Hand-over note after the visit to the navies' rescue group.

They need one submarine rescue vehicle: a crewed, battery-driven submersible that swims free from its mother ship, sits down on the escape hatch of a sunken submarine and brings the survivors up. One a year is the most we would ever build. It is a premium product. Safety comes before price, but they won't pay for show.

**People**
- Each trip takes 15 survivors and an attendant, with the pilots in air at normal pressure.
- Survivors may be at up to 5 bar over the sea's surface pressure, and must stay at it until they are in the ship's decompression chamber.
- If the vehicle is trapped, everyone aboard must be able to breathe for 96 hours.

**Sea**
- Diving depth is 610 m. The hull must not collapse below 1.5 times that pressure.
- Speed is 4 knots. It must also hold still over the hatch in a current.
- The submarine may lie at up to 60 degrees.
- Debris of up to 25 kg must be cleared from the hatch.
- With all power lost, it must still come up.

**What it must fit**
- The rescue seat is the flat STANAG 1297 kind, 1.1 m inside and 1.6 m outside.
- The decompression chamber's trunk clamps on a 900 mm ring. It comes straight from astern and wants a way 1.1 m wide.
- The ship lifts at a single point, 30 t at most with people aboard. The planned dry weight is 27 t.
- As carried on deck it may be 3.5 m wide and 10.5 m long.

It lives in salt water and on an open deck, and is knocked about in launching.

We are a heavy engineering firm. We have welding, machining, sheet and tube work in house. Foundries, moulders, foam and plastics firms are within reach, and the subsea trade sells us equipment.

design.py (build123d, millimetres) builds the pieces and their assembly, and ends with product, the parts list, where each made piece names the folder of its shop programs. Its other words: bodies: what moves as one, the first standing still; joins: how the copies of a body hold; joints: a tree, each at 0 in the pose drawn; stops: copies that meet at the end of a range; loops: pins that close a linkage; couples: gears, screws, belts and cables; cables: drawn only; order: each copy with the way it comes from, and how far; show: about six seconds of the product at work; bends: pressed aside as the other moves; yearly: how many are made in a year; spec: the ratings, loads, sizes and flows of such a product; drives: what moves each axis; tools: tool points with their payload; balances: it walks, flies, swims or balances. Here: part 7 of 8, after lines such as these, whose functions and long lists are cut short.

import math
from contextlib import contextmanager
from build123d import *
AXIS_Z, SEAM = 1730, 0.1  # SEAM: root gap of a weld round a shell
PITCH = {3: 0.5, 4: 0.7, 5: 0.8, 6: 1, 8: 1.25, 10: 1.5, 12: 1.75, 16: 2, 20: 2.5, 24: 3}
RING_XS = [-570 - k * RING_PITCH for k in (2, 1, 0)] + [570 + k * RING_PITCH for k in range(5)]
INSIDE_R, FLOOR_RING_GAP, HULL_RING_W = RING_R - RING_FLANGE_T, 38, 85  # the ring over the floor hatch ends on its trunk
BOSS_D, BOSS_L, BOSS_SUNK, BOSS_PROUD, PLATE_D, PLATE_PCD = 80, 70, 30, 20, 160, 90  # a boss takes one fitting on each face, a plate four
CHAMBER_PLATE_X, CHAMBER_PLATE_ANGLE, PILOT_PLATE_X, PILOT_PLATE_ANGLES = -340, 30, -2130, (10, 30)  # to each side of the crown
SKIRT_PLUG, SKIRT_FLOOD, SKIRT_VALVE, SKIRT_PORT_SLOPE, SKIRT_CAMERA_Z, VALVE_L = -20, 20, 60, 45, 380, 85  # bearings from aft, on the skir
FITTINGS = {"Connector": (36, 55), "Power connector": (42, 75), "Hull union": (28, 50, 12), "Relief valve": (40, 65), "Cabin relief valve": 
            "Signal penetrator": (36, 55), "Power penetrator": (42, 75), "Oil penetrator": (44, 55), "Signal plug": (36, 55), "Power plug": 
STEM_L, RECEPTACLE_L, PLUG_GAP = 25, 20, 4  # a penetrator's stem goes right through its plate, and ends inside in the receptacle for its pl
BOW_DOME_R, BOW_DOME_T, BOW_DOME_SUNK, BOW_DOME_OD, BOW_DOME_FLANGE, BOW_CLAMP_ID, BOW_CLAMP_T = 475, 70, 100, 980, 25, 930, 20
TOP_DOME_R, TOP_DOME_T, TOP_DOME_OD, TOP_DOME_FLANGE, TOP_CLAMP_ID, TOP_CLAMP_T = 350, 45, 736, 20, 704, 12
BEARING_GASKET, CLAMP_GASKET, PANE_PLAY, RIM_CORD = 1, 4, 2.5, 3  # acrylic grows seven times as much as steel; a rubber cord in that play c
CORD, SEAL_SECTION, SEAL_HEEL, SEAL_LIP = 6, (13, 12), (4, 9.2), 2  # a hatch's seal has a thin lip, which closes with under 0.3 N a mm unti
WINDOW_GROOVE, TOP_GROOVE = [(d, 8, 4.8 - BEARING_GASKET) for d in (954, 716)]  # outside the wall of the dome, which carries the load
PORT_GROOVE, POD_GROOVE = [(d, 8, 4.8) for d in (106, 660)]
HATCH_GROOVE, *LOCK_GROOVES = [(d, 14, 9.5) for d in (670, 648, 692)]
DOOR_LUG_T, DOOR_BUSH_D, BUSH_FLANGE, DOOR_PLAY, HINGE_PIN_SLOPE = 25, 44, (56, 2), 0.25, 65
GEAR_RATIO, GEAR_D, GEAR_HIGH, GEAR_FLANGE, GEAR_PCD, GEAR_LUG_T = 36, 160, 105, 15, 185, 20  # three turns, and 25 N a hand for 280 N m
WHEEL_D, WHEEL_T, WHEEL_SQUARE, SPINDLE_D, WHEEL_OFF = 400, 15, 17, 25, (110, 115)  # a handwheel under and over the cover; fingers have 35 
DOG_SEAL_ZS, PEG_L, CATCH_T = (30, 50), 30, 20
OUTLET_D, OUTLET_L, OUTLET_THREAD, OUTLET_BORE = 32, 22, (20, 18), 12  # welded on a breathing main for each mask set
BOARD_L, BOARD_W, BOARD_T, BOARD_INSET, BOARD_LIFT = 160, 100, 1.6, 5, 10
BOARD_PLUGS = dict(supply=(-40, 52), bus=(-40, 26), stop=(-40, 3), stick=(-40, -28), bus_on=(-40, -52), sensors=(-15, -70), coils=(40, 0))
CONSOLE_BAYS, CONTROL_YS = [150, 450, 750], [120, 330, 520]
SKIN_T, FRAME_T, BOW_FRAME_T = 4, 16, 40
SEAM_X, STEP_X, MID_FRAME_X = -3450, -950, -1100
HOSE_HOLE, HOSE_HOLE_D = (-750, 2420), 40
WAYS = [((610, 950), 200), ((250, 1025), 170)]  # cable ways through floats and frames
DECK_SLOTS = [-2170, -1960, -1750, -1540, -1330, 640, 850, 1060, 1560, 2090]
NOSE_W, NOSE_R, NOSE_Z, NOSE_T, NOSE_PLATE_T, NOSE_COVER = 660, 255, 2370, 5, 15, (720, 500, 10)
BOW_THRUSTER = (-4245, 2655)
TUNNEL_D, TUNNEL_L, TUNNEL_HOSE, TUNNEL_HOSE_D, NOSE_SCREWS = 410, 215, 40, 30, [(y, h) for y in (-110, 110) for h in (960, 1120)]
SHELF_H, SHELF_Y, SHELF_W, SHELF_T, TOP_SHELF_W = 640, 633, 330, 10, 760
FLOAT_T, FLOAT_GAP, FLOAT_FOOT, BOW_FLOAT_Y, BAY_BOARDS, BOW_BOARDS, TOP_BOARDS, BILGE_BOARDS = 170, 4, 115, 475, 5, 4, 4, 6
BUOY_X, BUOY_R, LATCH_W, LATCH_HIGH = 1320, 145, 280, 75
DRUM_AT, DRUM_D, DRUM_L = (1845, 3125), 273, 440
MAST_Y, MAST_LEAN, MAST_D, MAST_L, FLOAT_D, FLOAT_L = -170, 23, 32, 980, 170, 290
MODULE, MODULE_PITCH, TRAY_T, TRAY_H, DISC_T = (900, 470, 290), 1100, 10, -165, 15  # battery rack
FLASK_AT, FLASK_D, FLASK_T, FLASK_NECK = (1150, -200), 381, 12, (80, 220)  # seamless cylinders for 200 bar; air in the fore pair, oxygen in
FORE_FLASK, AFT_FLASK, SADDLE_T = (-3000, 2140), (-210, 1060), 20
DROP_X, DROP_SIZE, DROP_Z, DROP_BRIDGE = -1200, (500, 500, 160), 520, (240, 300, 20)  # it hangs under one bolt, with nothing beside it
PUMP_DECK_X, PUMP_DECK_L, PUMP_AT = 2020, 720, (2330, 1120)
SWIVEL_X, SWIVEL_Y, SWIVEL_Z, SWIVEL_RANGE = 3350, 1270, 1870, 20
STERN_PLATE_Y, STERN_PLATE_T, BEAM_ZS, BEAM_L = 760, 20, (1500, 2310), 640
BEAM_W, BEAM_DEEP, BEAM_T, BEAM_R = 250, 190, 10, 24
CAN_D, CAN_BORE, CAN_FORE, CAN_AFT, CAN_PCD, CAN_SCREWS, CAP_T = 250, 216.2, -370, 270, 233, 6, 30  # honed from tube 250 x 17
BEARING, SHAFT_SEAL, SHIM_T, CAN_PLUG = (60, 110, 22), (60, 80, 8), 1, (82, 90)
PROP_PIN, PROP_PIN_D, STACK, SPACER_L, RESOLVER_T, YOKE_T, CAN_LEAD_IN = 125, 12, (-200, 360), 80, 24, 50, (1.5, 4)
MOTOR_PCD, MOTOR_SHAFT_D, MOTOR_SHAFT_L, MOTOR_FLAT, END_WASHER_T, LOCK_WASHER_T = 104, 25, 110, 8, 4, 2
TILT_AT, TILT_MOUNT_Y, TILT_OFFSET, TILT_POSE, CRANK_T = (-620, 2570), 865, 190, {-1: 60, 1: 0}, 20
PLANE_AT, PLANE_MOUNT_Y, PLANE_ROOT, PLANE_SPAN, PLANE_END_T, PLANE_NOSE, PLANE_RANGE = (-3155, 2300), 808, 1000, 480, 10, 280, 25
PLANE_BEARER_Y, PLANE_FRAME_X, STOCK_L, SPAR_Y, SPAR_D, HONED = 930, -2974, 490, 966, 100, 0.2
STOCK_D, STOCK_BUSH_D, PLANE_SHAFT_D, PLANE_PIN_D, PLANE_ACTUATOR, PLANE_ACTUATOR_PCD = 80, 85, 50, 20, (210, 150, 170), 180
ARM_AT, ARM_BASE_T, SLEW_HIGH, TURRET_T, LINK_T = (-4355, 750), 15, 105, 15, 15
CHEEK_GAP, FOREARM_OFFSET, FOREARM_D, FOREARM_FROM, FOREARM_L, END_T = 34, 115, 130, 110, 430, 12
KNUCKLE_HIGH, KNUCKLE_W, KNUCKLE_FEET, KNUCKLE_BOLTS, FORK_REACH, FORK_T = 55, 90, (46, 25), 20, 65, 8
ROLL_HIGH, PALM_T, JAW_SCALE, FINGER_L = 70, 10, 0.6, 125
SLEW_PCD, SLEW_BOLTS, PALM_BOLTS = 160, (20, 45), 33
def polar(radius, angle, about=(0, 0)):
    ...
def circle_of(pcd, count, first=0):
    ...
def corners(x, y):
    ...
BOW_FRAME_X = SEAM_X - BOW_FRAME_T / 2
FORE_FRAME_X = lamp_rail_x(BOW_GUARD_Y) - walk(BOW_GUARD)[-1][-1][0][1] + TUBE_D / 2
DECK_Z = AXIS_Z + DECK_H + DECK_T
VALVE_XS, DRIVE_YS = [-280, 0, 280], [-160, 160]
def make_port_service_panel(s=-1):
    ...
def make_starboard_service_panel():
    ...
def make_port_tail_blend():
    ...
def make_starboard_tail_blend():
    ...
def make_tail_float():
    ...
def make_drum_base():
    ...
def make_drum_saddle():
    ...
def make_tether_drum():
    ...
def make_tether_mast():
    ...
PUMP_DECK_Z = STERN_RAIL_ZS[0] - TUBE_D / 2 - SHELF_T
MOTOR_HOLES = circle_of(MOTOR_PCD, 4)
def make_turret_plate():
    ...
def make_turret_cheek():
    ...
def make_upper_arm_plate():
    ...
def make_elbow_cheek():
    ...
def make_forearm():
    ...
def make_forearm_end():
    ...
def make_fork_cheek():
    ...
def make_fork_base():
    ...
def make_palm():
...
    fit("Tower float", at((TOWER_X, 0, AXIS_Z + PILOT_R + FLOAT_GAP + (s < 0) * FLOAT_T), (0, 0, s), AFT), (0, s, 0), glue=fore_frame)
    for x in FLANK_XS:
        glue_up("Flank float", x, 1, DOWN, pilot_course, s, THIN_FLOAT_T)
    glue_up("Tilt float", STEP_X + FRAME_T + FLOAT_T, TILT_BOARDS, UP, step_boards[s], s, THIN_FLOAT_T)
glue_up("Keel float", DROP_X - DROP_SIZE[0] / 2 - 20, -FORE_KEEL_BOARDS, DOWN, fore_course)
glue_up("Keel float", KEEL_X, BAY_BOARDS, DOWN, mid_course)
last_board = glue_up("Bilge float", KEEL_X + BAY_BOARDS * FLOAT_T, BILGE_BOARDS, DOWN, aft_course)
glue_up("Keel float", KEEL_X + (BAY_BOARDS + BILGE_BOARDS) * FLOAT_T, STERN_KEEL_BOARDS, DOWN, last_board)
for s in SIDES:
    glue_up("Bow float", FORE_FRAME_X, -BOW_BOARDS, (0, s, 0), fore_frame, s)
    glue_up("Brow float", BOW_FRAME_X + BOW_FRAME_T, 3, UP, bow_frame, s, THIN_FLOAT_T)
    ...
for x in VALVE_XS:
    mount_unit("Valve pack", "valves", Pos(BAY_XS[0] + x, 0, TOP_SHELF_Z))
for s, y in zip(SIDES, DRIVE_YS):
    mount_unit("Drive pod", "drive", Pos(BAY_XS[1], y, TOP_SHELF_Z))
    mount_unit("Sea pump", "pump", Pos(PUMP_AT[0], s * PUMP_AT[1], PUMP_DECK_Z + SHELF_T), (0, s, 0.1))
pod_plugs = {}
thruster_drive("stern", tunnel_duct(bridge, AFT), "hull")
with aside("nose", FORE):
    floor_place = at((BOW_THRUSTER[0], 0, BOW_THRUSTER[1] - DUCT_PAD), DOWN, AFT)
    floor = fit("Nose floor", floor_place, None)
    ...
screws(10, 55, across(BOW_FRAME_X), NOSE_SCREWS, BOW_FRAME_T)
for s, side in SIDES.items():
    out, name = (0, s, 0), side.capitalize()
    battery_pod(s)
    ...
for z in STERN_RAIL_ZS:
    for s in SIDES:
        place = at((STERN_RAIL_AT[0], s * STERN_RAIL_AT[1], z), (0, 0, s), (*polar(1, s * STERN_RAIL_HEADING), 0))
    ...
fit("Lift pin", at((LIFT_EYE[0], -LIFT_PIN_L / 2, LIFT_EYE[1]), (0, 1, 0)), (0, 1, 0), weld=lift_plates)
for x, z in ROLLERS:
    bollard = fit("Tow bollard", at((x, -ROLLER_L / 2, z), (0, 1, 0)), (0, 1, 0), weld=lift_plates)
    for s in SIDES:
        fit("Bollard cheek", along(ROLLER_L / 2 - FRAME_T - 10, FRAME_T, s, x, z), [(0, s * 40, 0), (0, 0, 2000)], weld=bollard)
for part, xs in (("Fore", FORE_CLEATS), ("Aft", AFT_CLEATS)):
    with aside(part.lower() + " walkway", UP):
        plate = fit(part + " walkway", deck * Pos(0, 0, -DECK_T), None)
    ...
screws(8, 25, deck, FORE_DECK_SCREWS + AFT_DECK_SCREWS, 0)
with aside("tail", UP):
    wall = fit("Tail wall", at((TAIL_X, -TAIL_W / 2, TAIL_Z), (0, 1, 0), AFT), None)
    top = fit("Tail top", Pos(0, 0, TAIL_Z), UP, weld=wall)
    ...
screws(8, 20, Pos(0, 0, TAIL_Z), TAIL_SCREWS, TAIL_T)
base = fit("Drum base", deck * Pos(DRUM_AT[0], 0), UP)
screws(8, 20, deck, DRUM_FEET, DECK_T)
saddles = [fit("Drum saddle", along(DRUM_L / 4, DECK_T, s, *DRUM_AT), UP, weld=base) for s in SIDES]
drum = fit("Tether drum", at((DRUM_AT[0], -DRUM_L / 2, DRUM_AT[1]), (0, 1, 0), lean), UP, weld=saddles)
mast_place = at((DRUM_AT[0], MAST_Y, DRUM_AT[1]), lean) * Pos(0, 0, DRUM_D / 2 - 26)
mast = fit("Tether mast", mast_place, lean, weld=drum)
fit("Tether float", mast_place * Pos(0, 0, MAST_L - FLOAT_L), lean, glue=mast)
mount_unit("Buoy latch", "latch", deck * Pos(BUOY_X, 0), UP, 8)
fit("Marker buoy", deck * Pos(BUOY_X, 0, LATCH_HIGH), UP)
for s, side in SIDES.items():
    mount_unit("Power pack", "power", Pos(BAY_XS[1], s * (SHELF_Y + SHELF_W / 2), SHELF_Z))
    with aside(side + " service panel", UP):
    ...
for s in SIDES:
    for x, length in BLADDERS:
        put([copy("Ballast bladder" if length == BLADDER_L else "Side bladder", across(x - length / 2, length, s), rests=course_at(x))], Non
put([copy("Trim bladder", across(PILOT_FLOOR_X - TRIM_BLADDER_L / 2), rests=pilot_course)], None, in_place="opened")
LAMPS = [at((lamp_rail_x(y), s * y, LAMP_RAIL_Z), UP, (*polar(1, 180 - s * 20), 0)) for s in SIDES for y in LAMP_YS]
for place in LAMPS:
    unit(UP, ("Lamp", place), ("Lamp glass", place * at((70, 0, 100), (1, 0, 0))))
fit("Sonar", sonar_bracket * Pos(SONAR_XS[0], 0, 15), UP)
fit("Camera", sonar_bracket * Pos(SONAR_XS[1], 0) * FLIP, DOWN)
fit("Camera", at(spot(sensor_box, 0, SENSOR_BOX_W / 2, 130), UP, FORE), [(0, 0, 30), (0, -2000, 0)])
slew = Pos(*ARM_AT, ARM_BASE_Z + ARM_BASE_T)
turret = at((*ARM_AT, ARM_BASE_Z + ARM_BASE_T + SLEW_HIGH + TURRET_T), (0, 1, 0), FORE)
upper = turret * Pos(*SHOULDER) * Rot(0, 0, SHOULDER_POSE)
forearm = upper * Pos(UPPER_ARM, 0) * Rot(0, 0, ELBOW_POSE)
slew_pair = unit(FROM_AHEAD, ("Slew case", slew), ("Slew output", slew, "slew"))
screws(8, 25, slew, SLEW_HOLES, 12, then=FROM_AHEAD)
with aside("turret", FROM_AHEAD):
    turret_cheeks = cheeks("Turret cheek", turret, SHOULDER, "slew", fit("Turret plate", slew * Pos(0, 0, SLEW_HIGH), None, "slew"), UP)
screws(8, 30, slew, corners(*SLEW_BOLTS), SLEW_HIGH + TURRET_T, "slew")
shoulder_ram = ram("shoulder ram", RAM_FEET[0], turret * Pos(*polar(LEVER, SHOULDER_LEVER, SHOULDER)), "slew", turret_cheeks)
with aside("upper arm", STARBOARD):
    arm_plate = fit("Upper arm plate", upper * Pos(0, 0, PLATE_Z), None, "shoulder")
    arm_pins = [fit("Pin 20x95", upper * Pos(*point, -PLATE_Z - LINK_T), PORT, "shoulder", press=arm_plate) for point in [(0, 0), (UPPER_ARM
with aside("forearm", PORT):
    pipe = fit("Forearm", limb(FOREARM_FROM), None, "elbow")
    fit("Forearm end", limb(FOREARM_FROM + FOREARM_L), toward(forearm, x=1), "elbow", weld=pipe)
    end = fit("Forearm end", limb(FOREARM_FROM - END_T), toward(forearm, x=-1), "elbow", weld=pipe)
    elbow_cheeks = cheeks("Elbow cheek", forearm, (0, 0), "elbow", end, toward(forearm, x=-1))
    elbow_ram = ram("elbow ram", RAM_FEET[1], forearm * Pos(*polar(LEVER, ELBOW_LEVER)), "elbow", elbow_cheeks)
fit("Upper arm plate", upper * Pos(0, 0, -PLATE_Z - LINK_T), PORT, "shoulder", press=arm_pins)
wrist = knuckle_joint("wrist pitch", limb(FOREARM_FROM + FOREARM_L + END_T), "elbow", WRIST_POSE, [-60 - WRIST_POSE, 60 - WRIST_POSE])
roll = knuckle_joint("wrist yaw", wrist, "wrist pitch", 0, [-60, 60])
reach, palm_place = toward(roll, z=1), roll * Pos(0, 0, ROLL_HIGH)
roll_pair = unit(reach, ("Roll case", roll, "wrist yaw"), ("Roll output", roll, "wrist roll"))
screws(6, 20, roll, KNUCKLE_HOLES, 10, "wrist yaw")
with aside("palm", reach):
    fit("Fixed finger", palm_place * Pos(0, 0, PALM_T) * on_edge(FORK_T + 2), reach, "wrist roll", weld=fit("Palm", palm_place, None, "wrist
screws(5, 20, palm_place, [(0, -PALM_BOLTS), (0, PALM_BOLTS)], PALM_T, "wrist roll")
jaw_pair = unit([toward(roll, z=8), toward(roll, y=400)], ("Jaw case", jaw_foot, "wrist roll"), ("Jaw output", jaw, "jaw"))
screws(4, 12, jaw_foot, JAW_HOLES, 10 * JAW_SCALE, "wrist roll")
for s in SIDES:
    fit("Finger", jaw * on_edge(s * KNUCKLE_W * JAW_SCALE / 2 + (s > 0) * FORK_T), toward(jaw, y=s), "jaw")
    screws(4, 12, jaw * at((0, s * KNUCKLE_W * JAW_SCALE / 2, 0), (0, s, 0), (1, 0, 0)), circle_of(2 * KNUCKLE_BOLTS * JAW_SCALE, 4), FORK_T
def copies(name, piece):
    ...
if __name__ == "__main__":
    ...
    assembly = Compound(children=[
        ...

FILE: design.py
        *copies("Tail float", make_tail_float()),  # Tail float
        *copies("Drum base", make_drum_base()),  # Drum base
        *copies("Drum saddle", make_drum_saddle()),  # Drum saddle
        *copies("Tether drum", make_tether_drum()),  # Tether drum
        *copies("Tether mast", make_tether_mast()),  # Tether mast
        *copies("Tether float", make_tether_float()),  # Tether float
        *copies("Buoy latch", make_buoy_latch()),  # Buoy latch
        *copies("Marker buoy", make_marker_buoy()),  # Marker buoy
        *copies("Power pack", make_power_pack()),  # Power pack
        *copies("Port service panel", make_port_service_panel()),  # Port service panel
        *copies("Port tail blend", make_port_tail_blend()),  # Port tail blend
        *copies("Starboard service panel", make_starboard_service_panel()),  # Starboard service panel
        *copies("Starboard tail blend", make_starboard_tail_blend()),  # Starboard tail blend
        *copies("Lamp", make_lamp()),  # Lamp
        *copies("Lamp glass", make_lamp_glass()),  # Lamp glass
        *copies("Sonar", make_sonar()),  # Sonar
        *copies("Camera", make_camera()),  # Camera
        *copies("Slew case", make_slew_case()),  # Slew case
        *copies("Slew output", make_slew_output()),  # Slew output
        *copies("Turret plate", make_turret_plate()),  # Turret plate
        *copies("Turret cheek", make_turret_cheek()),  # Turret cheek
        *copies("Arm bush", make_arm_bush()),  # Arm bush
        *copies("Ram barrel", make_ram_barrel()),  # Ram barrel
        *copies("Ram rod", make_ram_rod()),  # Ram rod
        *copies("Upper arm plate", make_upper_arm_plate()),  # Upper arm plate
        *copies("Forearm", make_forearm()),  # Forearm
        *copies("Forearm end", make_forearm_end()),  # Forearm end
        *copies("Elbow cheek", make_elbow_cheek()),  # Elbow cheek
        *copies("Knuckle case", make_knuckle_case()),  # Knuckle case
        *copies("Knuckle output", make_knuckle_output()),  # Knuckle output
        *copies("Fork base", make_fork_base()),  # Fork base
        *copies("Fork cheek", make_fork_cheek()),  # Fork cheek
        *copies("Roll case", make_roll_case()),  # Roll case
        *copies("Roll output", make_roll_output()),  # Roll output
        *copies("Palm", make_palm()),  # Palm
        *copies("Fixed finger", make_fixed_finger()),  # Fixed finger
        *copies("Jaw case", make_jaw_case()),  # Jaw case
        *copies("Jaw output", make_jaw_output()),  # Jaw output
        *copies("Finger", make_finger()),  # Finger
        *copies("Pin 10x50", make_pin(10, 50)),  # Pin 10x50
        *copies("Pin 12x90", make_pin(12, 90)),  # Pin 12x90
        *copies("Pin 16x70", make_pin(16, 70)),  # Pin 16x70
        *copies("Pin 20x60", make_pin(20, 60)),  # Pin 20x60
        *copies("Pin 20x95", make_pin(20, 95, True)),  # Pin 20x95
        *copies("Pin 20x100", make_pin(20, 100)),  # Pin 20x100
        *copies("Pin 25x100", make_pin(25, 100)),  # Pin 25x100
        *copies("Screw M3x6", make_screw(3, 6)),  # Screw M3x6
        *copies("Screw M4x12", make_screw(4, 12)),  # Screw M4x12
        *copies("Screw M5x12", make_screw(5, 12)),  # Screw M5x12
        *copies("Screw M5x20", make_screw(5, 20)),  # Screw M5x20
        *copies("Screw M6x16", make_screw(6, 16)),  # Screw M6x16
        *copies("Screw M6x20", make_screw(6, 20)),  # Screw M6x20
        *copies("Screw M6x25", make_screw(6, 25)),  # Screw M6x25
        *copies("Screw M8x16", make_screw(8, 16)),  # Screw M8x16
        *copies("Screw M8x20", make_screw(8, 20)),  # Screw M8x20
        *copies("Screw M8x25", make_screw(8, 25)),  # Screw M8x25
        *copies("Screw M8x30", make_screw(8, 30)),  # Screw M8x30
        *copies("Screw M8x40", make_screw(8, 40)),  # Screw M8x40
        *copies("Screw M8x45", make_screw(8, 45)),  # Screw M8x45
        *copies("Screw M8x50", make_screw(8, 50)),  # Screw M8x50
        *copies("Screw M8x80", make_screw(8, 80)),  # Screw M8x80
        *copies("Screw M10x20", make_screw(10, 20)),  # Screw M10x20
        *copies("Screw M10x25", make_screw(10, 25)),  # Screw M10x25
        *copies("Screw M10x30", make_screw(10, 30)),  # Screw M10x30
        *copies("Screw M10x35", make_screw(10, 35)),  # Screw M10x35
        *copies("Screw M10x55", make_screw(10, 55)),  # Screw M10x55
        *copies("Screw M10x65", make_screw(10, 65)),  # Screw M10x65
        *copies("Screw M10x80", make_screw(10, 80)),  # Screw M10x80
        *copies("Screw M12x30", make_screw(12, 30)),  # Screw M12x30
        *copies("Screw M12x35", make_screw(12, 35)),  # Screw M12x35
        *copies("Screw M12x50", make_screw(12, 50)),  # Screw M12x50
        *copies("Screw M12x60", make_screw(12, 60)),  # Screw M12x60
        *copies("Screw M16x45", make_screw(16, 45)),  # Screw M16x45
        *copies("Screw M16x80", make_screw(16, 80)),  # Screw M16x80
    ])

STEEL, TOUGH, CAST, STAINLESS = "structural steel S355", "alloy steel 42CrMo4", "aluminium A356", "stainless steel 316"
SHEET, ALLOY, RUBBER = "aluminium 5052-H32", "aluminium 6061-T6", "rubber CR"
WHITE, GREY, RED, BLACK, HULL = "white paint", "#a9adb0 paint", "#c4202c paint", "#17181a paint", "#cfd1cf paint"
DARK, BRIGHT, OLIVE, BLUE = "#3a3d40 paint", "#8e9092 paint", "#6b6220 paint", "#4f78a8 plastic"
MADE = {
    (TOUGH, "nickel"): "Hinge shaft, Floor hinge shaft",
    (STEEL, HULL): "Hull course, Floor course, Pilot course, Pilot collar, Chamber head, Bulkhead, Bow head, Floor trunk, End trunk, Ring web, Ring flange, Floor web, Floor flange, "
                   "Window seat, Window spacer, Window clamp, Penetrator boss, Penetrator plate, Hatch seat, Floor seat, Lock wall, Lock ring, Hatch cover, Floor cover, "
                   "Hinge arm, Stern hinge arm, Hinge lug, Door lug, Hinge stop, Hoist beam, Chest shelf, Hatch handle, Top knuckle, Top catch, Floor bearer, Pilot floor, Stern plate, Sensor box, Weld pad",
    (STEEL, WHITE): "Skirt, Skirt flange, Skirt land, Top ring, Top spacer, Top clamp, Bow frame, Fore frame, Mid frame, Aft frame, Panel rib, Plane frame, Tail girder, Girder gusset, Thruster bridge, Rail foot, Flask saddle, "
                    "Pilot saddle, Flask strap, Pod hanger, Pod nose, Pod tail, Trim block, Trim carrier, Trim stop, Beam end",
    (STEEL, GREY): "Bow eye, Lift plate, Lift pin, Tow bollard, Bollard cheek, Side shelf, Valve shelf, Drive shelf, Fore side rail, Aft side rail, Tilt mount, Plane mount, Swivel beam, Pilot seat, Drop hanger, Drop bridge, Drop weight, "
                   "Rack stop, Pod steady",
    (STEEL, BRIGHT): "Flask band, Pod strut, Pod tube, Pod rib, Hanger rib",
    (STEEL, BLACK): "Pod flange, Cap flange",
    (STEEL, RED): "Tower, Tower seat, Bow guard rail, Guard bar, Stern rail, Lower stern rail, Stern post, Rail knee, Lower guard, Guard runner, Runner gusset, Arm base, Pump deck",
    (STEEL, DARK): "Lamp rail, Lamp bracket, Sonar bracket",
    (STAINLESS, STAINLESS): "End washer, Viewport housing, Viewport ring, Seal ring, Mating flange, Top dog, Dog handle, Dog sleeve, Dog spindle, Breathing main, Trim rod, Motor shaft, Propeller hub, Propeller blade, Pivot pin, "
                            "Plane stock, Fixed finger, Finger, Palm",
    (SHEET, WHITE): "Port fore shoulder, Starboard fore shoulder, Port aft shoulder, Starboard aft shoulder, Port service panel, Starboard service panel, Fore walkway, Aft walkway, Rail cleat, "
                    "Nose side, Nose wrap, Nose cover, Nose floor, Nose back, Tunnel, Tail wall, Tail top, Tail cheek, Plane skin, Fender rail, Tank front, Tank back, Tank end, Tank valve end",
    (SHEET, BLACK): "Plane end, Swivel yoke",
    (SHEET, GREY): "Bench, Console, Fore floor, Aft floor, Drum base, Drum saddle, Tilt crank",
    (SHEET, "#2f7a45 paint"): "Handwheel",
    (SHEET, SHEET): "Battery tray, Rack end, Rack gusset, Ladder",
    (ALLOY, WHITE): "Fore deck rail, Aft deck rail",
    (ALLOY, ALLOY): "Stator spacer",
    (ALLOY, "#85878a anodised aluminium"): "Drive hub, Plane spar, Tether drum, Tether mast, Turret plate, Turret cheek, Upper arm plate, Elbow cheek, Forearm, Forearm end, Fork cheek, Fork base",
    (ALLOY, "#34363a anodised aluminium"): "Motor housing, Fore cap, Aft cap",
    (CAST, BLACK): "Nozzle, Thruster duct",
    (RUBBER, "black rubber"): "Skirt seal, Fender, Window bearing gasket, Window clamp gasket, Top bearing gasket, Top clamp gasket, Viewport gasket",
    ("ASA", "white plastic"): "Port cheek, Starboard cheek, Port step blend, Starboard step blend, Port tail blend, Starboard tail blend",
    ("PA12", "dark grey plastic"): "Thruster propeller",
    ("foam", "#f2f2f0 plastic"): "Pod jacket, Bow float, Nose float, Keel float, Bilge float, Brow float, Cheek float, Plane core, Fore float, Step float, Top float, Shoulder float, Thin shoulder float, Side float, Tail float, "
                                 "Tower float, Tilt float, Flank float",
    ("foam", "black plastic"): "Stern float, Short stern float",
    ("foam", "#d9dbdb plastic"): "Buoyancy block, Short buoyancy block",
    ("foam", BLUE): "Back cushion",
    ("FR4", "green"): "Valve driver board",
}
pieces = {name: {"folder": name.lower().replace(" ", "_"), "material": material, "finish": finish} for (material, finish), names in MADE.items() for name in names.split(", ")}


def thread(d, start, end, male=False, pitch=None):
    return {"male": male, "d": d, "pitch": pitch or PITCH[d], "from": start, "to": end}


def buy(what, material, finish, *parts):
    """parts: (piece, grams, its threads ...)"""
    for name, grams, *threads in parts:
        pieces[name] = {"bought": what, "material": material, "finish": finish, "grams": grams, **({"threads": threads} if threads else {})}

for name in places:
    kind, _, size = name.partition(" ")
    if kind == "Screw":  # A4-80, set with threadlocker
        pieces[name] = {"bought": "ISO4762 " + size, "finish": STAINLESS}
    if kind == "Pin":
        d, length = map(int, size.split("x"))
        buy(f"knurled pin {d} x {length}, super duplex 1.4410 for sea water, set with retaining compound", STAINLESS, STAINLESS, (name, round(0.0061 * d * d * length)))
pieces["Cap seal"], pieces["Dog seal"] = {"bought": "ORING 210x4"}, {"bought": "ORING 20x3"}
pieces["Window centring ring"], pieces["Top centring ring"] = [{"bought": f"ORING {d}x{RIM_CORD}"} for d in (BOW_DOME_OD, TOP_DOME_OD)]
for name, (d, width, _) in {"Window seal": WINDOW_GROOVE, "Top seal": TOP_GROOVE, "Viewport seal": PORT_GROOVE, "Pod seal": POD_GROOVE}.items():
    pieces[name] = {"bought": f"ORING {d - width}x{CORD}"}
stud = lambda d, length: thread(d, (0, 0, 0), (0, 0, -length), True)
tapped = lambda d, points, z0, z1: [thread(d, (*point, z0), (*point, z1)) for point in points]
crosswise = lambda d, k: [thread(d, (x, s * KNUCKLE_W / 2 * k, z), (x, s * (KNUCKLE_W / 2 - 9.9) * k, z)) for x, z in circle_of(2 * KNUCKLE_BOLTS * k, 4) for s in (-1, 1)]
buy("cast acrylic window dome to ASME PVHO-1, 950 x 70, flanged", "acrylic", "clear", ("Bow dome", 92000))
buy("cast acrylic window dome to ASME PVHO-1, 700 x 45, flanged", "acrylic", "clear", ("Top dome", 38000))
buy("cast acrylic window disc to ASME PVHO-1, 124 x 41", "acrylic", "clear", ("Viewport", 590))
LIP_SEAL = "pressure-energised face lip seal {}, section 13 x 12, {} pressure, NBR 80 with PEEK anti-extrusion ring, 0.3 N a mm to close, for 100 bar over a gap of 1"
for name, (d, _, _), side in zip(("Hatch seal", "Inner lock seal", "Outer lock seal"), (HATCH_GROOVE, *LOCK_GROOVES), ("outside", "inside", "outside")):
    buy(LIP_SEAL.format(d, side), "rubber NBR", "black rubber", (name, 190))
buy("indexing plunger M24, pin 16, with pull knob and rest position", STAINLESS, STAINLESS, ("Stay plunger", 400, stud(24, DOOR_LUG_T)))
buy("pressure interlock for hatches, 100 bar: a diaphragm shoots its bolt at 30 mbar, spring return, M24 stem with O-ring", STAINLESS, STAINLESS, ("Interlock case", 520, stud(24, STEM_L)), ("Interlock bolt", 230))
buy("flanged bronze bush 40 x 44 x 27, flange 56 x 2, with graphite", "phosphor bronze", "phosphor bronze", ("Hinge bush", 78))
buy("torsion spring check for hatches, sealed: free for 50 degrees, then 18 N m a degree up to 900", STAINLESS, STAINLESS, ("Check spring case", 14000), ("Check spring hub", 1700))
for name, (_, length), gas, grams in (("Fore flask", FORE_FLASK, "240 l, for air", 275000), ("Aft flask", AFT_FLASK, "130 l, cleaned for oxygen", 157000)):
    neck = length + FLASK_NECK[1]
    buy(f"seamless gas cylinder {FLASK_D} across, {gas}, 200 bar, tested at 300, quenched and tempered 34CrMo4", TOUGH, WHITE, (name, grams, *tapped(24, [(0, 0)], neck, neck - 32)))
buy("self-adhesive cushion strip for straps, 50 x 2, CR", RUBBER, "black rubber", ("Strap cushion", 170))
buy("weld-on threaded outlet M20 for pipe 34, with seal face", STAINLESS, STAINLESS, ("Mask outlet", 100, *tapped(OUTLET_THREAD[0], [(0, 0)], OUTLET_L, OUTLET_L - OUTLET_THREAD[1])))
buy("sealed chest with 48 kg of lithium hydroxide curtains, which need no fan", SHEET, "#d9b32c paint", ("Absorbent chest", 55000))
buy("sealed wall case with 12 kg of lithium hydroxide curtains", SHEET, "#d9b32c paint", ("Absorbent case", 14500, stud(12, 16)))
buy(f"planetary gearbox for hatches, {GEAR_RATIO} to 1, 1000 N m, with no-back brake, torque lug, through spindle, spindle seals and O-ring flange for 100 bar", STAINLESS, STAINLESS,
    ("Gearbox case", 11000), ("Gearbox output", 7000), ("Gearbox spindle", 1500, *[thread(8, (0, 0, z + way * (WHEEL_T - 0.5)), (0, 0, z + way * (WHEEL_T - 22))) for way, z in zip((-1, 1), WHEEL_SEATS)]))
buy("wedge lock washer pair M8, 8.7 x 13.5 x 2", STAINLESS, STAINLESS, ("Lock washer", 1.3))
for name, hole, t, grams in (("Grommet", HOSE_HOLE_D, SKIN_T, 8), ("Tunnel grommet", TUNNEL_HOSE_D, NOSE_T, 6)):
    buy(f"push-in grommet for a {hole} mm hole in {t} mm sheet", RUBBER, "black rubber", (name, grams))
    pieces[name]["flexible"] = True
buy("shim ring 90 x 110 x 1, DIN 988, chosen to set the bearings' play", "spring steel", "steel", ("Bearing shim", 25))
for name, litres, grams in (("Ballast bladder", 100, 2500), ("Side bladder", 55, 1700), ("Trim bladder", 240, 5000)):
    buy(f"flexible water tank {litres} l, coated fabric, with hose tail", "rubber CR", "#4a4d50 plastic", (name, grams))
    pieces[name]["flexible"] = True
buy("spring-loaded oil compensator 0.5 l, 0.5 bar over the sea, M24 stem with O-ring", ALLOY, DARK, ("Compensator", 1600, stud(24, 25)))
buy("polymer plain bush 40 x 44 x 20, water lubricated", "acetal (POM)", "#d8c98a plastic", ("Plain bush", 8))
buy("polymer plain bush 70 x 75 x 20, water lubricated", "acetal (POM)", "#d8c98a plastic", ("Rod bush", 16))
buy("polymer plain bush 80 x 85 x 20, water lubricated", "acetal (POM)", "#d8c98a plastic", ("Stock bush", 18))
buy("thrust ball bearing S51208, 40 x 68 x 19, stainless rings and ceramic balls, shrouded, for sea water", STAINLESS, STAINLESS, ("Thrust housing ring", 135), ("Thrust shaft ring", 135))
buy("wrapped bronze bush 20 x 23 x 15", "phosphor bronze", "phosphor bronze", ("Arm bush", 13))
buy("angular contact ball bearing 7212 B, 60 x 110 x 22", "bearing steel 100Cr6", "steel", ("Bearing inner", 380), ("Bearing outer", 420))
buy("rotary shaft seal 60 x 80 x 8, type A, FKM", "rubber FKM", "black rubber", ("Shaft seal", 30))
buy("frameless brushless motor 216 x 360, 280 V 25 kW at 1000 rpm, 240 N m, with temperature switch", "copper", "copper", ("Stator", 62000), ("Rotor", 31000))
buy("frameless resolver, bore 70", "steel C45", DARK, ("Resolver stator", 1900), ("Resolver rotor", 1200))
buy("helical hydraulic rotary actuator 1100 N m at 210 bar, with adjustable end stops, load-holding valves and position sensor", STAINLESS, DARK, ("Actuator case", 11500), ("Actuator shaft", 3300))
buy("helical hydraulic rotary actuator 1700 N m at 210 bar, holding 4000, shaft 50 of super duplex 1.4410, with adjustable end stops, load-holding valves and position sensor", STAINLESS, DARK,
    ("Plane actuator case", 19000), ("Plane actuator shaft", 5100))
buy("bent-axis hydraulic motor 14 cm3, 210 bar, 45 N m, with case drain and shaft seal", "cast iron", OLIVE,
    ("Hydraulic motor", 11000, *tapped(8, MOTOR_HOLES, 0, 20)), ("Hydraulic motor shaft", 1000, thread(8, (0, 0, -MOTOR_SHAFT_L), (0, 0, 22 - MOTOR_SHAFT_L))))
buy("lead screw Tr40 x 7 with flanged bronze nut, self-locking, ends machined, with two clamping collars and turn counter", STAINLESS, STAINLESS, ("Lead screw", 24000), ("Lead nut", 700))
buy("hydraulic cylinder 40/25 x 125, bronze-bushed eyes for 20 mm pins, 210 bar, with load-holding valves", STAINLESS, DARK, ("Ram barrel", 2600), ("Ram rod", 1300))
buy("hydraulic vane actuator 750 N m at 210 bar, flange output, with end stops and load-holding valves", ALLOY, BRIGHT, ("Slew case", 5200), ("Slew output", 2200, *tapped(8, corners(*SLEW_BOLTS), SLEW_HIGH, SLEW_HIGH - 15)))
buy("hydraulic vane actuator 300 N m at 210 bar, two flanges, with end stops and load-holding valves", ALLOY, BRIGHT, ("Knuckle case", 1900), ("Knuckle output", 850, *crosswise(6, 1)))
buy("hydraulic vane actuator 70 N m at 210 bar, two flanges, with end stops and load-holding valves", ALLOY, BRIGHT, ("Jaw case", 450), ("Jaw output", 190, *crosswise(4, JAW_SCALE)))
buy("gerotor hydraulic motor 130 N m at 210 bar, with rotary union and load-holding valves", STAINLESS, STAINLESS, ("Roll case", 2000), ("Roll output", 850, *tapped(5, [(0, -PALM_BOLTS), (0, PALM_BOLTS)], ROLL_HIGH, ROLL_HIGH - 12)))
buy("subsea hydraulic power pack 280 V 11 kW, 210 bar 28 l/min, with compensated reservoir", ALLOY, DARK, ("Power pack", 135000))
buy("subsea motor drive 280 V 150 A with contactor, insulation monitor, pump drive and fused 24 V converter, in its pressure pod", ALLOY, BRIGHT, ("Drive pod", 48000))
buy("oil-filled valve pack, 8 proportional valves 24 V 0.3 A, 210 bar", ALLOY, "#2b4a7a paint", ("Valve pack", 34000))
buy("duplex sea water pump 70 bar with hydraulic motor, sea intake and selector valves, for skirt and ballast", STAINLESS, "#33351f paint", ("Sea pump", 32000))
buy("sodium nickel chloride battery module 280 V 17 kWh, insulated, with heater, contactor, fuse and management", STAINLESS, STAINLESS, ("Battery module", 185000))
buy("sealed lead-acid battery 12 V 170 Ah in its tray, with 40 A terminal fuse", "PP", "black plastic", ("Emergency battery", 57000))
buy("hydraulic hand pump 250 bar with tank, charged accumulator and five guarded ball valves", STAINLESS, RED, ("Hand pump", 14000))
buy("gas panel for 200 bar: regulators and relief valves for air and oxygen, gauges, oxygen flow meter, blow and vent valves, two masks", STAINLESS, BRIGHT, ("Gas panel", 9000, stud(12, 16)))
buy("switch and fuse panel 24 V 60 A, eight ways, with main switch, charger diodes and bus terminals", ALLOY, DARK, ("Fuse panel", 3500, stud(12, 16)))
buy("ballast manifold 100 bar: second hull valve that shuts at 0.3 bar in the tanks, flow limiter, level cut-off and seven tank valves", STAINLESS, BRIGHT, ("Ballast manifold", 8000, stud(12, 16)))
buy("three breathing masks with demand valves and hoses, in their stowage tube, M20 stem with O-ring", ALLOY, "#d9b32c paint", ("Mask set", 2400, stud(OUTLET_THREAD[0], OUTLET_THREAD[1] - 2)))
buy("subsea LED lamp 24 V 20 W on its bracket, dimmable", ALLOY, DARK, ("Work lamp", 1300, stud(12, 16)))
buy("carbon dioxide scrubber, two canisters, fan 24 V 20 W", STAINLESS, "#d9b32c paint", ("Scrubber", 16000))
buy("hydraulic buoy release latch", "acetal (POM)", "black plastic", ("Buoy latch", 7000, thread(16, (0, 0, LATCH_HIGH), (0, 0, LATCH_HIGH - 40))))
buy("deep-water marker buoy 290 with release stem", "ABS", "#ff9447 plastic", ("Marker buoy", 5500, stud(16, 30)))
buy("deep-water cable float 170 x 290, bore 32", "ABS", "#d8481c plastic", ("Tether float", 3000))
buy("subsea LED lamp 24 V 100 W on its swivel foot", ALLOY, RED, ("Lamp", 4200, stud(12, 22)))
buy(pieces["Lamp"]["bought"], "glass", "#c8892c plastic", ("Lamp glass", 450))
buy("scanning sonar head 24 V 10 W", STAINLESS, STAINLESS, ("Sonar", 4000, stud(12, 14)))
buy("subsea camera on pan and tilt head 24 V 15 W", STAINLESS, STAINLESS, ("Camera", 6500, stud(12, 12)))
buy("subsea camera 24 V 4 W on its bracket", STAINLESS, STAINLESS, ("Fixed camera", 1100, stud(12, 16)))
buy("zinc disc anode 200 x 50 with stud", "zinc", "zinc", ("Anode", 9500, stud(12, 16)))
buy("hyperbaric fire extinguisher 3 l in its bracket", STAINLESS, RED, ("Extinguisher", 7000, stud(12, 16)))
buy("carbon dioxide scrubber, one canister, fan 24 V 12 W, in its bracket", STAINLESS, "#d9b32c paint", ("Chamber scrubber", 11000, stud(12, 16)))
for what, name, grams in (("keyed subsea bulkhead connector for up to 37 poles, pull-apart", "Connector", 450), ("keyed subsea power connector, one pole of 250 A or three of 150 A with pilots, pull-apart", "Power connector", 800),
                          ("relief valve DN12 that opens at 20 mbar over the outside and shuts against 100 bar", "Cabin relief valve", 650), ("bulkhead hose union DN12, 300 bar", "Hull union", 350),
                          ("relief valve DN12 that opens at 5 bar over the sea and shuts against it", "Relief valve", 600), ("hydraulically opened flood valve DN12, 100 bar", "Flood valve", 1100),
                          ("blow and vent valve DN12, opened by air", "Tank valve", 700), ("flask valve 300 bar with burst disc and two side outlets", "Flask valve", 900)):
    buy(what + ", M24 stem with O-ring", STAINLESS, STAINLESS, (name, grams, stud(24, STEM_L)))
for kind, what, grams in (("Signal", "37 poles", 450), ("Power", "12 poles of 30 A", 800), ("Oil", "five hydraulic ways of 350 bar", 900)):
    buy(f"through-hull penetrator for {what}, 100 bar, M24 stem with O-ring and a keyed receptacle at each end", STAINLESS, STAINLESS, (kind + " penetrator", grams + 200, stud(24, BOSS_L + RECEPTACLE_L)))
    buy(f"keyed plug for {what}, with coupling nut M24", STAINLESS, STAINLESS, (kind + " plug", grams // 2, *tapped(24, [(0, 0)], PLUG_GAP, RECEPTACLE_L)))
buy("key-operated stop valve DN12, 300 bar, adjustable M24 stem with lock nut and O-ring", STAINLESS, STAINLESS, ("Stop valve", 750, stud(24, STEM_L)))
buy("torsion spring counterbalance 350 N m, sealed, with crank", STAINLESS, STAINLESS, ("Balancer case", 8500), ("Balancer crank", 750))
buy("self-braking hand winch 500 kg with wire rope and handwheel, on a foot for four M12 screws", STEEL, "#d9b32c paint", ("Hatch hoist", 16000))
buy("hydraulic release bolt M24", STAINLESS, STAINLESS, ("Release bolt", 850, stud(24, 45)))
buy("shoulder screw 20 x 30, M16", STAINLESS, STAINLESS, ("Dog screw", 180, stud(16, CATCH_T)))
buy("panel monitor 12 inch 24 V 15 W, with control computer", "ABS", "black plastic", ("Monitor", 1800, *tapped(5, [(0, -50), (0, 50)], 0, 12)))
buy("three-axis joystick for a 22.5 hole", "PA6-GF30", "black plastic", ("Joystick", 220, thread(22, (0, 0, 0), (0, 0, -40), True, 1)))
buy("emergency stop button 40, two break contacts, for a 22.5 hole", "PA6-GF30", "red plastic", ("Stop button", 70, thread(22, (0, 0, 0), (0, 0, -40), True, 1)))
buy("panel nut M22 x 1", "PA6-GF30", "black plastic", ("Panel nut", 4, thread(22, (0, 0, 0), (0, 0, 6), False, 1)))
buy("male-female hexagon standoff M3 x 10 + 6, 5.5 across flats, brass", "brass", "brass", ("Standoff", 2.23, thread(3, (0, 0, -0.75), (0, 0, -6), True), thread(3, (0, 0, BOARD_LIFT), (0, 0, 4))))

#   280 V, 200 A at most a side, not earthed: four battery modules in parallel, each with contactor and fuse -> pod connector -> drive pod, which watches the insulation.
#   Drive pod: 90 A, 150 at peak, to its main motor (resolver and temperature switch in the same cable), 45 A to its power pack,
#     and a fused 24 V 25 A from its converter, with the control bus and the stop loop, by a hull connector of its own to the fuse panel.
#   24 V fuse panel, buffered by two fused 12 V 170 Ah batteries in series (96 hours of both scrubbers and a dimmed lamp): three valve driver boards (5 A fuse each),
#     three monitors, the pilots' scrubber and lamp; and by hull connectors four bow lamps (4 A each) with sonar and bow camera, three mating lamps with two cameras,
#     and the chamber's scrubber, camera and two lamps. Pictures come back in the same cables; the low camera and the tether end at a monitor.
#   One RS-485 bus runs from the monitors' computers through all three boards to the fuse panel, and on to both drive pods.
#   Each board drives the 16 coils (0.3 A) of one valve pack and reads eight sensors; two of them read a joystick. Pack 1: the arm's seven functions, worked by sight;
#     pack 2: four thrusters, two tilts, two sea pumps; pack 3: two swivels, two planes, two trim motors. The position sensors of tilts, swivels, planes and trim screws
#     answer by the wires in their bundles, through the pack to its board's sensor plug. Load-holding valves are the brakes, and the actuators' own stops end their ranges.
#   The stop button opens the loop that feeds all valve coils and holds the drive pods' contactors; life support, releases and tether stay on.
#   210 bar 28 l/min a side: power pack -> valve packs -> motors, actuators and cylinders.
#   With no power at all: the pilots' hand pump lets go the drop weight (270 kg in water), each pod (130 kg) and the buoy, and floods the skirt; their gas panel blows the tanks.
#   Sea water: each pump drains the skirt by its suction hose, and fills or empties the bladders of its side through a hull valve and a manifold that shuts at 0.3 bar.
#   200 bar: fore flasks (480 l of air) and aft flasks (260 l of oxygen, 110 hours for 18 people) -> hull valves -> the gas panel of each compartment, which reduces it.
#     In the chamber air goes on to the masks on the breathing mains and oxygen to the scrubber; a relief valve keeps it within 5 bar of the sea.
#     The pilots' compartment has a relief valve and a vent of its own. Each pipe through hull or skirt has its stop valve on the dry side.
#   Carbon dioxide: the scrubbers' canisters serve a trip and are changed on deck; the curtains from chests and case serve 110 hours, without power.
cables = []


def lead(d, *corners, finish="black rubber"):
    """Straight runs with round corners. A corner is a point of the hull, or (body, point)."""
    marks = [(c[0], Vector(c[1])) if len(tuple(c)) == 2 else ("hull", Vector(c)) for c in corners]
    through = []
    for k, ((body, a), (next_body, b)) in enumerate(zip(marks, marks[1:])):
        way, first, last = (b - a).normalized(), k == 0, k == len(marks) - 2
        bend = min(7 * d, (b - a).length * (0.9 if first or last else 0.48))
        for on, point in ((body, a + way * bend * (not first)), (next_body, b - way * bend * (not last))):
            through.append([on, [round(v, 1) for v in point], [round(v, 3) for v in way]])
    cables.append({"d": d, "finish": finish, "through": through})


def lane(s, way, across_by, up_by, *xs):
    """Points on a line through the frames' outer (0) or inner (1) cable way."""
    y, h = WAYS[way][0]
    return [(x, s * (y + across_by), AXIS_Z + h + up_by) for x in xs]


def port_of(place, reach, *points, body="hull"):
    """A run that ends square on a port, the last of the points (x, y, z) of the unit, and starts reach off its face."""
    return [(body, spot(place, *point)) for point in (tuple(p + r for p, r in zip(points[-1], reach)), points[-1])]


def from_pack(s, pack, slot, across_by, up_by, toward_x):
    """Out of a valve pack's side and into the outer cable way."""
    x, z = BAY_XS[0] + VALVE_XS[pack] + 36 * slot, TOP_SHELF_Z + (165 if toward_x > 0 else 115 if up_by > 0 else 50)
    return [(x, s * (125 if z < TOP_SHELF_Z + 90 else 115), z), (x, s * 400, z), *lane(s, 0, across_by, up_by, x + 110 * toward_x)]


def round_hull(x, radius, start, end, s=1):
    """Angles rise from side s."""
    count = math.ceil(abs(end - start) / 22)
    return [(x, s * y, z) for y, z in (polar(radius, start + (end - start) * k / count, (0, AXIS_Z)) for k in range(count + 1))]

def onto(name, place, reach, off=(0, 0)):
    """A run that ends on the tip of a fitting."""
    return port_of(place, (0, 0, reach), (*off, VALVE_L if name == "Stop valve" else FITTINGS[name][1]))


def outside(ways, use, s, reach=100, off=(0, 0)):
    return onto(USES.get(use, SIGNAL)[0], ways[use, s][0], reach, off)


def inside(ways, use, s, reach=70, off=(0, 0)):
    return onto(USES.get(use, SIGNAL)[1], ways[use, s][1], reach, off)


GREEN, OXYGEN = "#2f6b3a plastic", "white plastic"
DRIVE_Z, DRIVE_FORE, DRIVE_AFT = TOP_SHELF_Z + 115, BAY_XS[1] - 350, BAY_XS[1] + 350
FLOATS_FORE, BROW_GAP_X, CHEEK_FLOATS_FORE = MID_FRAME_X - BAY_BOARDS * FLOAT_T - 20, PLANE_FRAME_X - 26, BOW_FRAME_X - 2 * FLOAT_T - 25
RELEASE_WAYS = circle_of(26, 5)
release_line = lambda k: outside(pilot_ways, "releases", -1, 70 + 12 * k, RELEASE_WAYS[k])[::-1]
trim_motors, (stern_motor, bow_motor), side_motors = (places["Hydraulic motor"][k:k + 2] for k in (0, 2, 4))
for k, (s, side) in enumerate(SIDES.items()):
    p = lambda x, y, z: (x, s * y, z)
    in_can = lambda x: (side + " swivel", p(SWIVEL_X + x, SWIVEL_Y, SWIVEL_Z + CAN_PLUG[0]))
    modules, box = places["Battery module"][4 * k:4 * k + 4], MODULE[0] / 2 + 50
    for module, after in zip(modules, modules[1:]):
        lead(24, *port_of(module, (75, 0, 0), (box, -60, 230))[::-1], spot(module, box + 75, -60, 360), *port_of(after, (0, 0, 100), (box - 25, -60, 260)))
    for n, (name, d) in enumerate((("Power connector", 18), ("Power connector", 18), ("Connector", 9))):  # plus, minus and the modules' bus
        lead(d, *port_of(modules[-1], (100, 0, 0), (box, -30 * n, 190))[::-1], *port_of(pod_plugs[s][n], (0, 0, -150), (0, 0, -STEM_L)))
        up_the_stern = [(2830, 1010, 1290), (2830, 900, 2480), (2640, 700, 2510), (2430, 560, 2580), (2430, 560, 2805), (2430, 210, 2805)]
        lead(d, *onto(name, pod_plugs[s][n], 300)[::-1], *[p(x - 22 * n, y, z - 22 * n) for x, y, z in up_the_stern], p(DRIVE_AFT, 210, 2805 - 22 * n))
    lead(26, p(DRIVE_AFT, 215, 2725), p(2375, 215, 2725), p(2375, 720, 2775), p(2420, 760, 2540), p(2520, 1090, 2250), in_can(2520 - SWIVEL_X)[1], in_can(CAN_FORE - CAP_T - FITTINGS["Power connector"][1]))
    lead(18, in_can(CAN_FORE - CAP_T + STEM_L), in_can(STACK[0] - 35))
    lead(18, p(1480, 255, DRIVE_Z), p(1480, 470, DRIVE_Z), p(1480, 520, SHELF_Z + 145), p(1480, SHELF_Y + SHELF_W / 2 - 120, SHELF_Z + 145))
    lead(16, p(DRIVE_FORE, 205, DRIVE_Z + 45), *lane(s, 1, -45, 52, FLOATS_FORE), *outside(pilot_ways, "supply", s, 150))
    lead(26, p(2040, SHELF_Y + SHELF_W / 2 - 105, SHELF_Z + 200), p(2040, 560, SHELF_Z + 200), *lane(s, 0, -40, -45, 1800, 1250), p(1230, 330, TOP_SHELF_Z + 50), p(1230, 125, TOP_SHELF_Z + 50))
    hose_z = HOSE_HOLE[1] - 0.24 * 250
    lead(18, *from_pack(s, 1, -2, 62, -20, -1), *lane(s, 0, 62, -20, HOSE_HOLE[0]), p(HOSE_HOLE[0], 760, hose_z - 10), p(HOSE_HOLE[0], 1200, HOSE_HOLE[1] + 36), p(-1020, 1300, 2520) if s < 0 else p(-940, 1245, 2545),
         *port_of(side_motors[k], (0, -s * 130, 0), (0, -s * 70, 235), body=side + " tilt"))
    lead(14, *from_pack(s, 1, -1, 30, -55, -1), *lane(s, 0, 30, -55, -500), p(TILT_AT[0] + 30, 590, TILT_AT[1]), p(TILT_AT[0] + 30, TILT_MOUNT_Y - 162, TILT_AT[1]))
    lead(14, *from_pack(s, 2, -2, -10, -60, -1), *lane(s, 0, -10, -60, BROW_GAP_X), p(BROW_GAP_X, 575, PLANE_AT[1] + 50), p(PLANE_AT[0] + 30, 575, PLANE_AT[1] + 50), p(PLANE_AT[0] + 30, PLANE_MOUNT_Y - PLANE_ACTUATOR[2] - 12, PLANE_AT[1]))
    lead(16, *from_pack(s, 2, -1, 55, 25, -1), *lane(s, 0, 55, 25, FLOATS_FORE - 30), p(-2000, 865, 2300), p(-2000, 865, 1250), p(-1900, 680, 930), *port_of(trim_motors[k], (0, -s * 130, 0), (0, -s * 70, 235)))
    lead(14, *from_pack(s, 2, 0, 20, 55, 1), *lane(s, 0, 20, 55, 2300), p(2460, 670, 2600), p(3100, 690, 2570), p(SWIVEL_X - 30, 600, 2410), p(SWIVEL_X - 30, 1000, 2430),
         p(SWIVEL_X - 30, SWIVEL_Y, 2620), p(SWIVEL_X - 30, SWIVEL_Y, BEAM_ZS[1] + BEAM_T + 162))
    lead(18, *from_pack(s, 1, 1, 50, 10, 1), *lane(s, 0, 50, 10, 2290), p(2330, 760, 2450), p(2400, 960, 1950), p(2400, PUMP_AT[1], 1800), p(2400, PUMP_AT[1], PUMP_DECK_Z + SHELF_T + 155))
    bolts = sorted((Vector(spot(bolt, z=45)) for bolt in places["Release bolt"][1:] if s * bolt.position.Y > 0), key=lambda v: (v.X, abs(abs(v.Y) - 1200)))
    feed = [*release_line(k), *round_hull(-2025, 850, 45 if s < 0 else 112, -25, s), p(-1900, 1100, 1305), p(-1600, 1190, 1325)]
    for a, b in zip(bolts[::2], bolts[1::2]):
        beside, between = Vector(p(a.X, 1190, 1325)), (b - a).normalized() * 20
        lead(6, *feed, beside, a + (beside - a).normalized() * 20)
        lead(6, a + between, b - between)
        feed = [a + (25, 0, 0), a + (110, 0, 0), beside + (300, 0, 0)]
    inner, outer = LAMPS[2 * k:2 * k + 2]
    lead(12, *outside(pilot_ways, "lamps", s, 170)[::-1], *lane(s, 0, -45, -20, FORE_FRAME_X + 50, CHEEK_FLOATS_FORE), p(-3870, 560, 2520), p(-3900, 560, 2150), p(-4200, 510, 2150), *port_of(inner, (-90, 0, 0), (-110, 0, 100)))
    lead(10, *port_of(inner, (-60, 0, 0), (-15, 0, 15))[::-1], p(-4330, 860, 2310), *port_of(outer, (-70, 0, 0), (-110, 0, 100)))
lead(18, *from_pack(1, 1, 2, -30, 45, 1), *lane(1, 0, -30, 45, 2290), (2470, 610, 2590), (3445, 640, 2560), *port_of(stern_motor, (0, -150, 0), (0, -70, 235)))
for x in VALVE_XS[:2]:
    lead(22, (BAY_XS[0] + x + 110, 0, TOP_SHELF_Z + 50), (BAY_XS[0] + x + 170, 0, TOP_SHELF_Z + 50))
past_keel = lambda k: [*round_hull(-2040 - 14 * k, 850, 45, -40, -1), (-1860, -560 - 14 * k, 960), (-1520, -560 - 14 * k, 930 - 14 * k), (-1440, -560 - 14 * k, 760 - 14 * k)]
lead(6, *release_line(2), *past_keel(0), (DROP_X, -330, 750), *port_of(places["Release bolt"][0], (0, -100, 0), (0, -20, 50)))
round_skirt = lambda s: [(-650, s * 520, 700), (-250, s * 730, 650), (400, s * 720, 600)]
lead(6, *release_line(3), *past_keel(1), (-1410, -300, 746), (-1410, 370, 746), *round_skirt(1), (640, 420, 760), *onto("Flood valve", skirt_ways[SKIRT_FLOOD], 50))
TUNNEL_HOSE_Y = TUNNEL_HOSE - NOSE_W / 2
lead(16, *from_pack(-1, 1, 0, 10, 20, -1), *lane(-1, 0, 10, 20, BROW_GAP_X), (BROW_GAP_X, -440, 2770), (-3330, -330, 2770), (-3330, 0, 2770), (-3570, 0, 2770), (-3570, TUNNEL_HOSE_Y, BOW_THRUSTER[1]),
     (-4080, TUNNEL_HOSE_Y, BOW_THRUSTER[1]), *port_of(bow_motor, (0, 45, 0), (0, 70, 235)))
lead(6, *release_line(4), *lane(-1, 0, -15, 70, FLOATS_FORE, DECK_SLOTS[7]), (DECK_SLOTS[7], -300, DECK_Z - 60), (DECK_SLOTS[7], -300, DECK_Z + 40), *port_of(places["Buoy latch"][0], (-80, 0, 0), (-LATCH_W / 2, -60, 40)))

# The arm's hoses pass each pivot on its starboard side
TO_ARM = [(-3855, 640, 2520), (-3855, 680, 2150), (-3850, 800, 1300)]
lead(22, *from_pack(1, 0, 0, 10, 20, -1), *lane(1, 0, 10, 20, CHEEK_FLOATS_FORE), *TO_ARM, (-3950, ARM_AT[1], 935), (ARM_AT[0] + 70, ARM_AT[1], 935))
shoulder_barrel, elbow_barrel = places["Ram barrel"]
over_slew = lambda up: [spot(slew, 64 * 0.5, 62.3, up), spot(slew, 90, 170, up), spot(slew, 60, 150, 300)]
lead(10, *over_slew(40), ("slew", spot(turret, 60, 200, 110)), ("shoulder", spot(upper, 120, -10, 75)), ("shoulder", spot(upper, 230, -130, 75)), *port_of(shoulder_barrel, (0, 60, 0), (70, 25, 0), body="shoulder ram barrel"))
lead(10, *[(x + 14, y - 8, z) for x, y, z in over_slew(70)], ("slew", spot(turret, 40, 230, 100)), ("shoulder", spot(upper, 70, 150, 70)), *port_of(elbow_barrel, (0, 60, 0), (70, 25, 0), body="elbow ram barrel"))
first_knuckle, second_knuckle = places["Knuckle case"]
lead(12, spot(slew, 0, 70, 55), spot(slew, 0, 210, 55), spot(slew, 0, 180, 300), ("slew", spot(turret, 150, 200, 135)), ("shoulder", spot(upper, 150, 20, 120)), ("shoulder", spot(upper, 420, 20, 80)),
     ("elbow", spot(forearm, -40, 60, 130)), ("elbow", spot(forearm, 160, FOREARM_OFFSET, 85)), ("elbow", spot(forearm, 500, FOREARM_OFFSET, 85)), ("elbow", spot(first_knuckle, -90, 60, -20)), *port_of(first_knuckle, (-85, 0, 0), (-28, 0, 22), body="elbow"))
lead(8, ("elbow", spot(first_knuckle, 28, 0, 22)), ("elbow", spot(first_knuckle, 110, 0, 25)), ("wrist pitch", spot(second_knuckle, -70, -100, 0)), *port_of(second_knuckle, (-75, 0, 0), (-28, 0, 22), body="wrist pitch"))
lead(8, ("wrist pitch", spot(second_knuckle, 28, 0, 22)), ("wrist pitch", spot(second_knuckle, 110, 0, 25)), ("wrist yaw", spot(roll, 0, -110, 35)), ("wrist yaw", spot(roll, 0, -39, 35)))
lead(5, *[("wrist roll", spot(palm_place, *point)) for point in ((40, 0, -6), (80, 0, -6), (80, 0, 20), (28 * JAW_SCALE, 0, 20))])

# Signals outside the hull
for k, (x, off) in enumerate(zip(VALVE_XS, ((0, 0), (35, 25), (30, -35)))):
    lead(14, *outside(pilot_ways, f"pack {k + 1}", -1, 120 + 25 * k)[::-1], *lane(-1, 1, *off, FLOATS_FORE, BAY_XS[0] + x - 60), *port_of(places["Valve pack"][k], (0, 0, 50), (0, -70, 190)), finish=GREEN)
lead(10, *outside(pilot_ways, "chamber", 1, 130)[::-1], *lane(1, 1, 20, -30, FLOATS_FORE, CHAMBER_PLATE_X - 30), *outside(chamber_ways, "chamber", 1, 120), finish=GREEN)
lead(10, *outside(pilot_ways, "belly", -1, 70)[::-1], *past_keel(2), (-1000, -400, 830), *port_of(port_light, (-70, 0, 0), (-17, 0, 8)), finish=GREEN)
for a, b in ((port_light, bottom_camera), (bottom_camera, starboard_light)):
    lead(8, spot(a, 0, -17, 25), spot(b, 0, 17, 25), finish=GREEN)
lead(8, *port_of(port_light, (0, 90, 0), (0, 17, 25))[::-1], *round_skirt(-1), (640, -420, 760), *onto("Signal penetrator", skirt_ways[SKIRT_PLUG], 80), finish=GREEN)
in_skirt = lambda bearing: skirt_ways[bearing] * Pos(0, 0, -BOSS_L) * FLIP
lead(6, *onto("Signal plug", in_skirt(SKIRT_PLUG), 40)[::-1], *port_of(skirt_camera, (-45, 0, 0), (-55, 0, 62)), finish=GREEN)
lead(6, spot(skirt_camera, 0, 17, 20), *[(*polar(580, -angle), SKIRT_CAMERA_Z) for angle in range(20, 180, 20)], spot(skirt_light, 0, -17, 20))
sonar, (bow_camera, low_camera) = places["Sonar"][0], places["Camera"]
lead(8, *port_of(LAMPS[2], (-50, 0, 0), (-110, 0, 72))[::-1], (-4330, 380, 2215), (-4500, 150, 2215), *port_of(sonar, (0, -70, 0), (0, -55, 30)), finish=GREEN)
lead(8, *port_of(sonar, (0, 50, 0), (0, 55, 30))[::-1], *port_of(bow_camera, (0, -63, 0), (0, -42, 50)), finish=GREEN)
lead(8, *outside(pilot_ways, "video", 1, 230)[::-1], *lane(-1, 0, -45, 30, FORE_FRAME_X + 70, CHEEK_FLOATS_FORE), (-3855, -600, 2520), (-3855, -690, 2150), (-3850, -760, 1300),
     *port_of(low_camera, (-120, 0, 0), (-42, 0, 50)), finish=GREEN)
on_mast = lambda z: spot(mast_place, z=z)
lead(9, *outside(pilot_ways, "tether", 1, 200)[::-1], *lane(1, 1, 30, 55, FLOATS_FORE, 1400), (DECK_SLOTS[8], 300, 2830), (DECK_SLOTS[8], 300, 3060), (DRUM_AT[0], 330, DRUM_AT[1]), on_mast(26 - DRUM_D / 2),
     on_mast(MAST_L + 350), (2800, MAST_Y, 4690), (3900, MAST_Y, 4980), finish="#b9c0c4 plastic")  # the fibre-optic tether

# Inside the chamber
along_crown = lambda angle, *xs: [(x, *polar(INSIDE_R - 45, angle, (0, AXIS_Z))) for x in xs]
lead(6, *inside(chamber_ways, "chamber", 1, 60, (6, 0))[::-1], *port_of(fore_light, (0, 80, 0), (0, 17, 25)), finish=GREEN)
lead(6, *port_of(fore_light, (0, -70, 0), (0, -17, 25))[::-1], *along_crown(98, -900, -1300), spot(chamber_camera, 17, 0, 20), finish=GREEN)
lead(6, *inside(chamber_ways, "chamber", 1, 90, (-6, 0))[::-1], *round_hull(-100, 690, 80, 115), *port_of(chamber_scrubber, (-110, 0, 0), (-200, -30, 108)))
lead(6, *port_of(chamber_scrubber, (80, 0, 0), (270, 0, 108))[::-1], *along_crown(118, 1100, RING_XS[-1]), *port_of(aft_light, (0, -70, 0), (0, -17, 10)))

# Inside the pilots' compartment
boards, (scrubber,), (hand_pump,), cells = (places[name] for name in ("Valve driver board", "Scrubber", "Hand pump", "Emergency battery"))

on_board = lambda k, plug, reach: port_of(boards[k], (0, 0, reach), (*BOARD_PLUGS[plug], BOARD_T))
on_monitor = lambda k, y: [spot(on_console(6, 140, CONSOLE_BAYS[k] + y), *point) for point in ((150, 0, -45), (150, 0, 20), (100, 0, 20))]
on_panel = lambda panel, end, y, z=50: port_of(panel, (end * 90, 0, 0), (end * 130, y, z))
bearing_of = lambda use, s: math.degrees(math.atan2(pilot_ways[use, s][1].position.Z - AXIS_Z, pilot_ways[use, s][1].position.Y))
down_to_console = lambda k, start: round_hull(-2445, 720 - 9 * k, start, 200)
BULKHEAD_ARC_X = PILOT_PLATE_X + 100
for k, (use, s, d) in enumerate((("supply", -1, 12), ("supply", 1, 12), ("lamps", -1, 10), ("lamps", 1, 10), ("belly", -1, 8), ("chamber", 1, 8))):
    lead(d, *inside(pilot_ways, use, s, 60)[::-1], *round_hull(BULKHEAD_ARC_X, 610 + 13 * k, bearing_of(use, s) + 12, 140), *on_panel(fuse_panel, 1, 100 - 25 * k))
for k in range(3):
    for n, plug in enumerate(("coils", "sensors")):
        lead(9 - 3 * n, *inside(pilot_ways, f"pack {k + 1}", -1, 90 + 20 * k, (0, 16 * n - 8))[::-1], *down_to_console(2 * k + n, 135), *on_board(k, plug, 190 - 15 * n), finish=GREEN)
    lead(6, *on_panel(fuse_panel, -1, 20 * k)[::-1], (-2500, -690, 1600 - 10 * k), (-2500, -620, 1440 - 10 * k), *on_board(k, "supply", 150))
    lead(6, *on_panel(fuse_panel, -1, 60 + 20 * k)[::-1], *on_monitor(k, -60))
for k, use in enumerate(("video", "tether")):
    lead(6, *inside(pilot_ways, use, 1, 130 + 15 * k)[::-1], (-2440, -470, 2090 + 15 * k), *on_monitor(2, 20 + 20 * k), finish=GREEN)
for k in range(2):
    lead(5, *on_monitor(k, 100)[::-1], *on_monitor(k + 1, -100), finish=GREEN)
    lead(5, *on_board(k, "bus_on", 45)[::-1], *on_board(k + 1, "bus", 45), finish=GREEN)
    lead(6, *on_board(k, "stop", 80 + 12 * k)[::-1], *on_board(k + 1, "stop", 80 + 12 * k))
lead(5, *on_board(0, "bus", 215)[::-1], *on_monitor(0, 30), finish=GREEN)
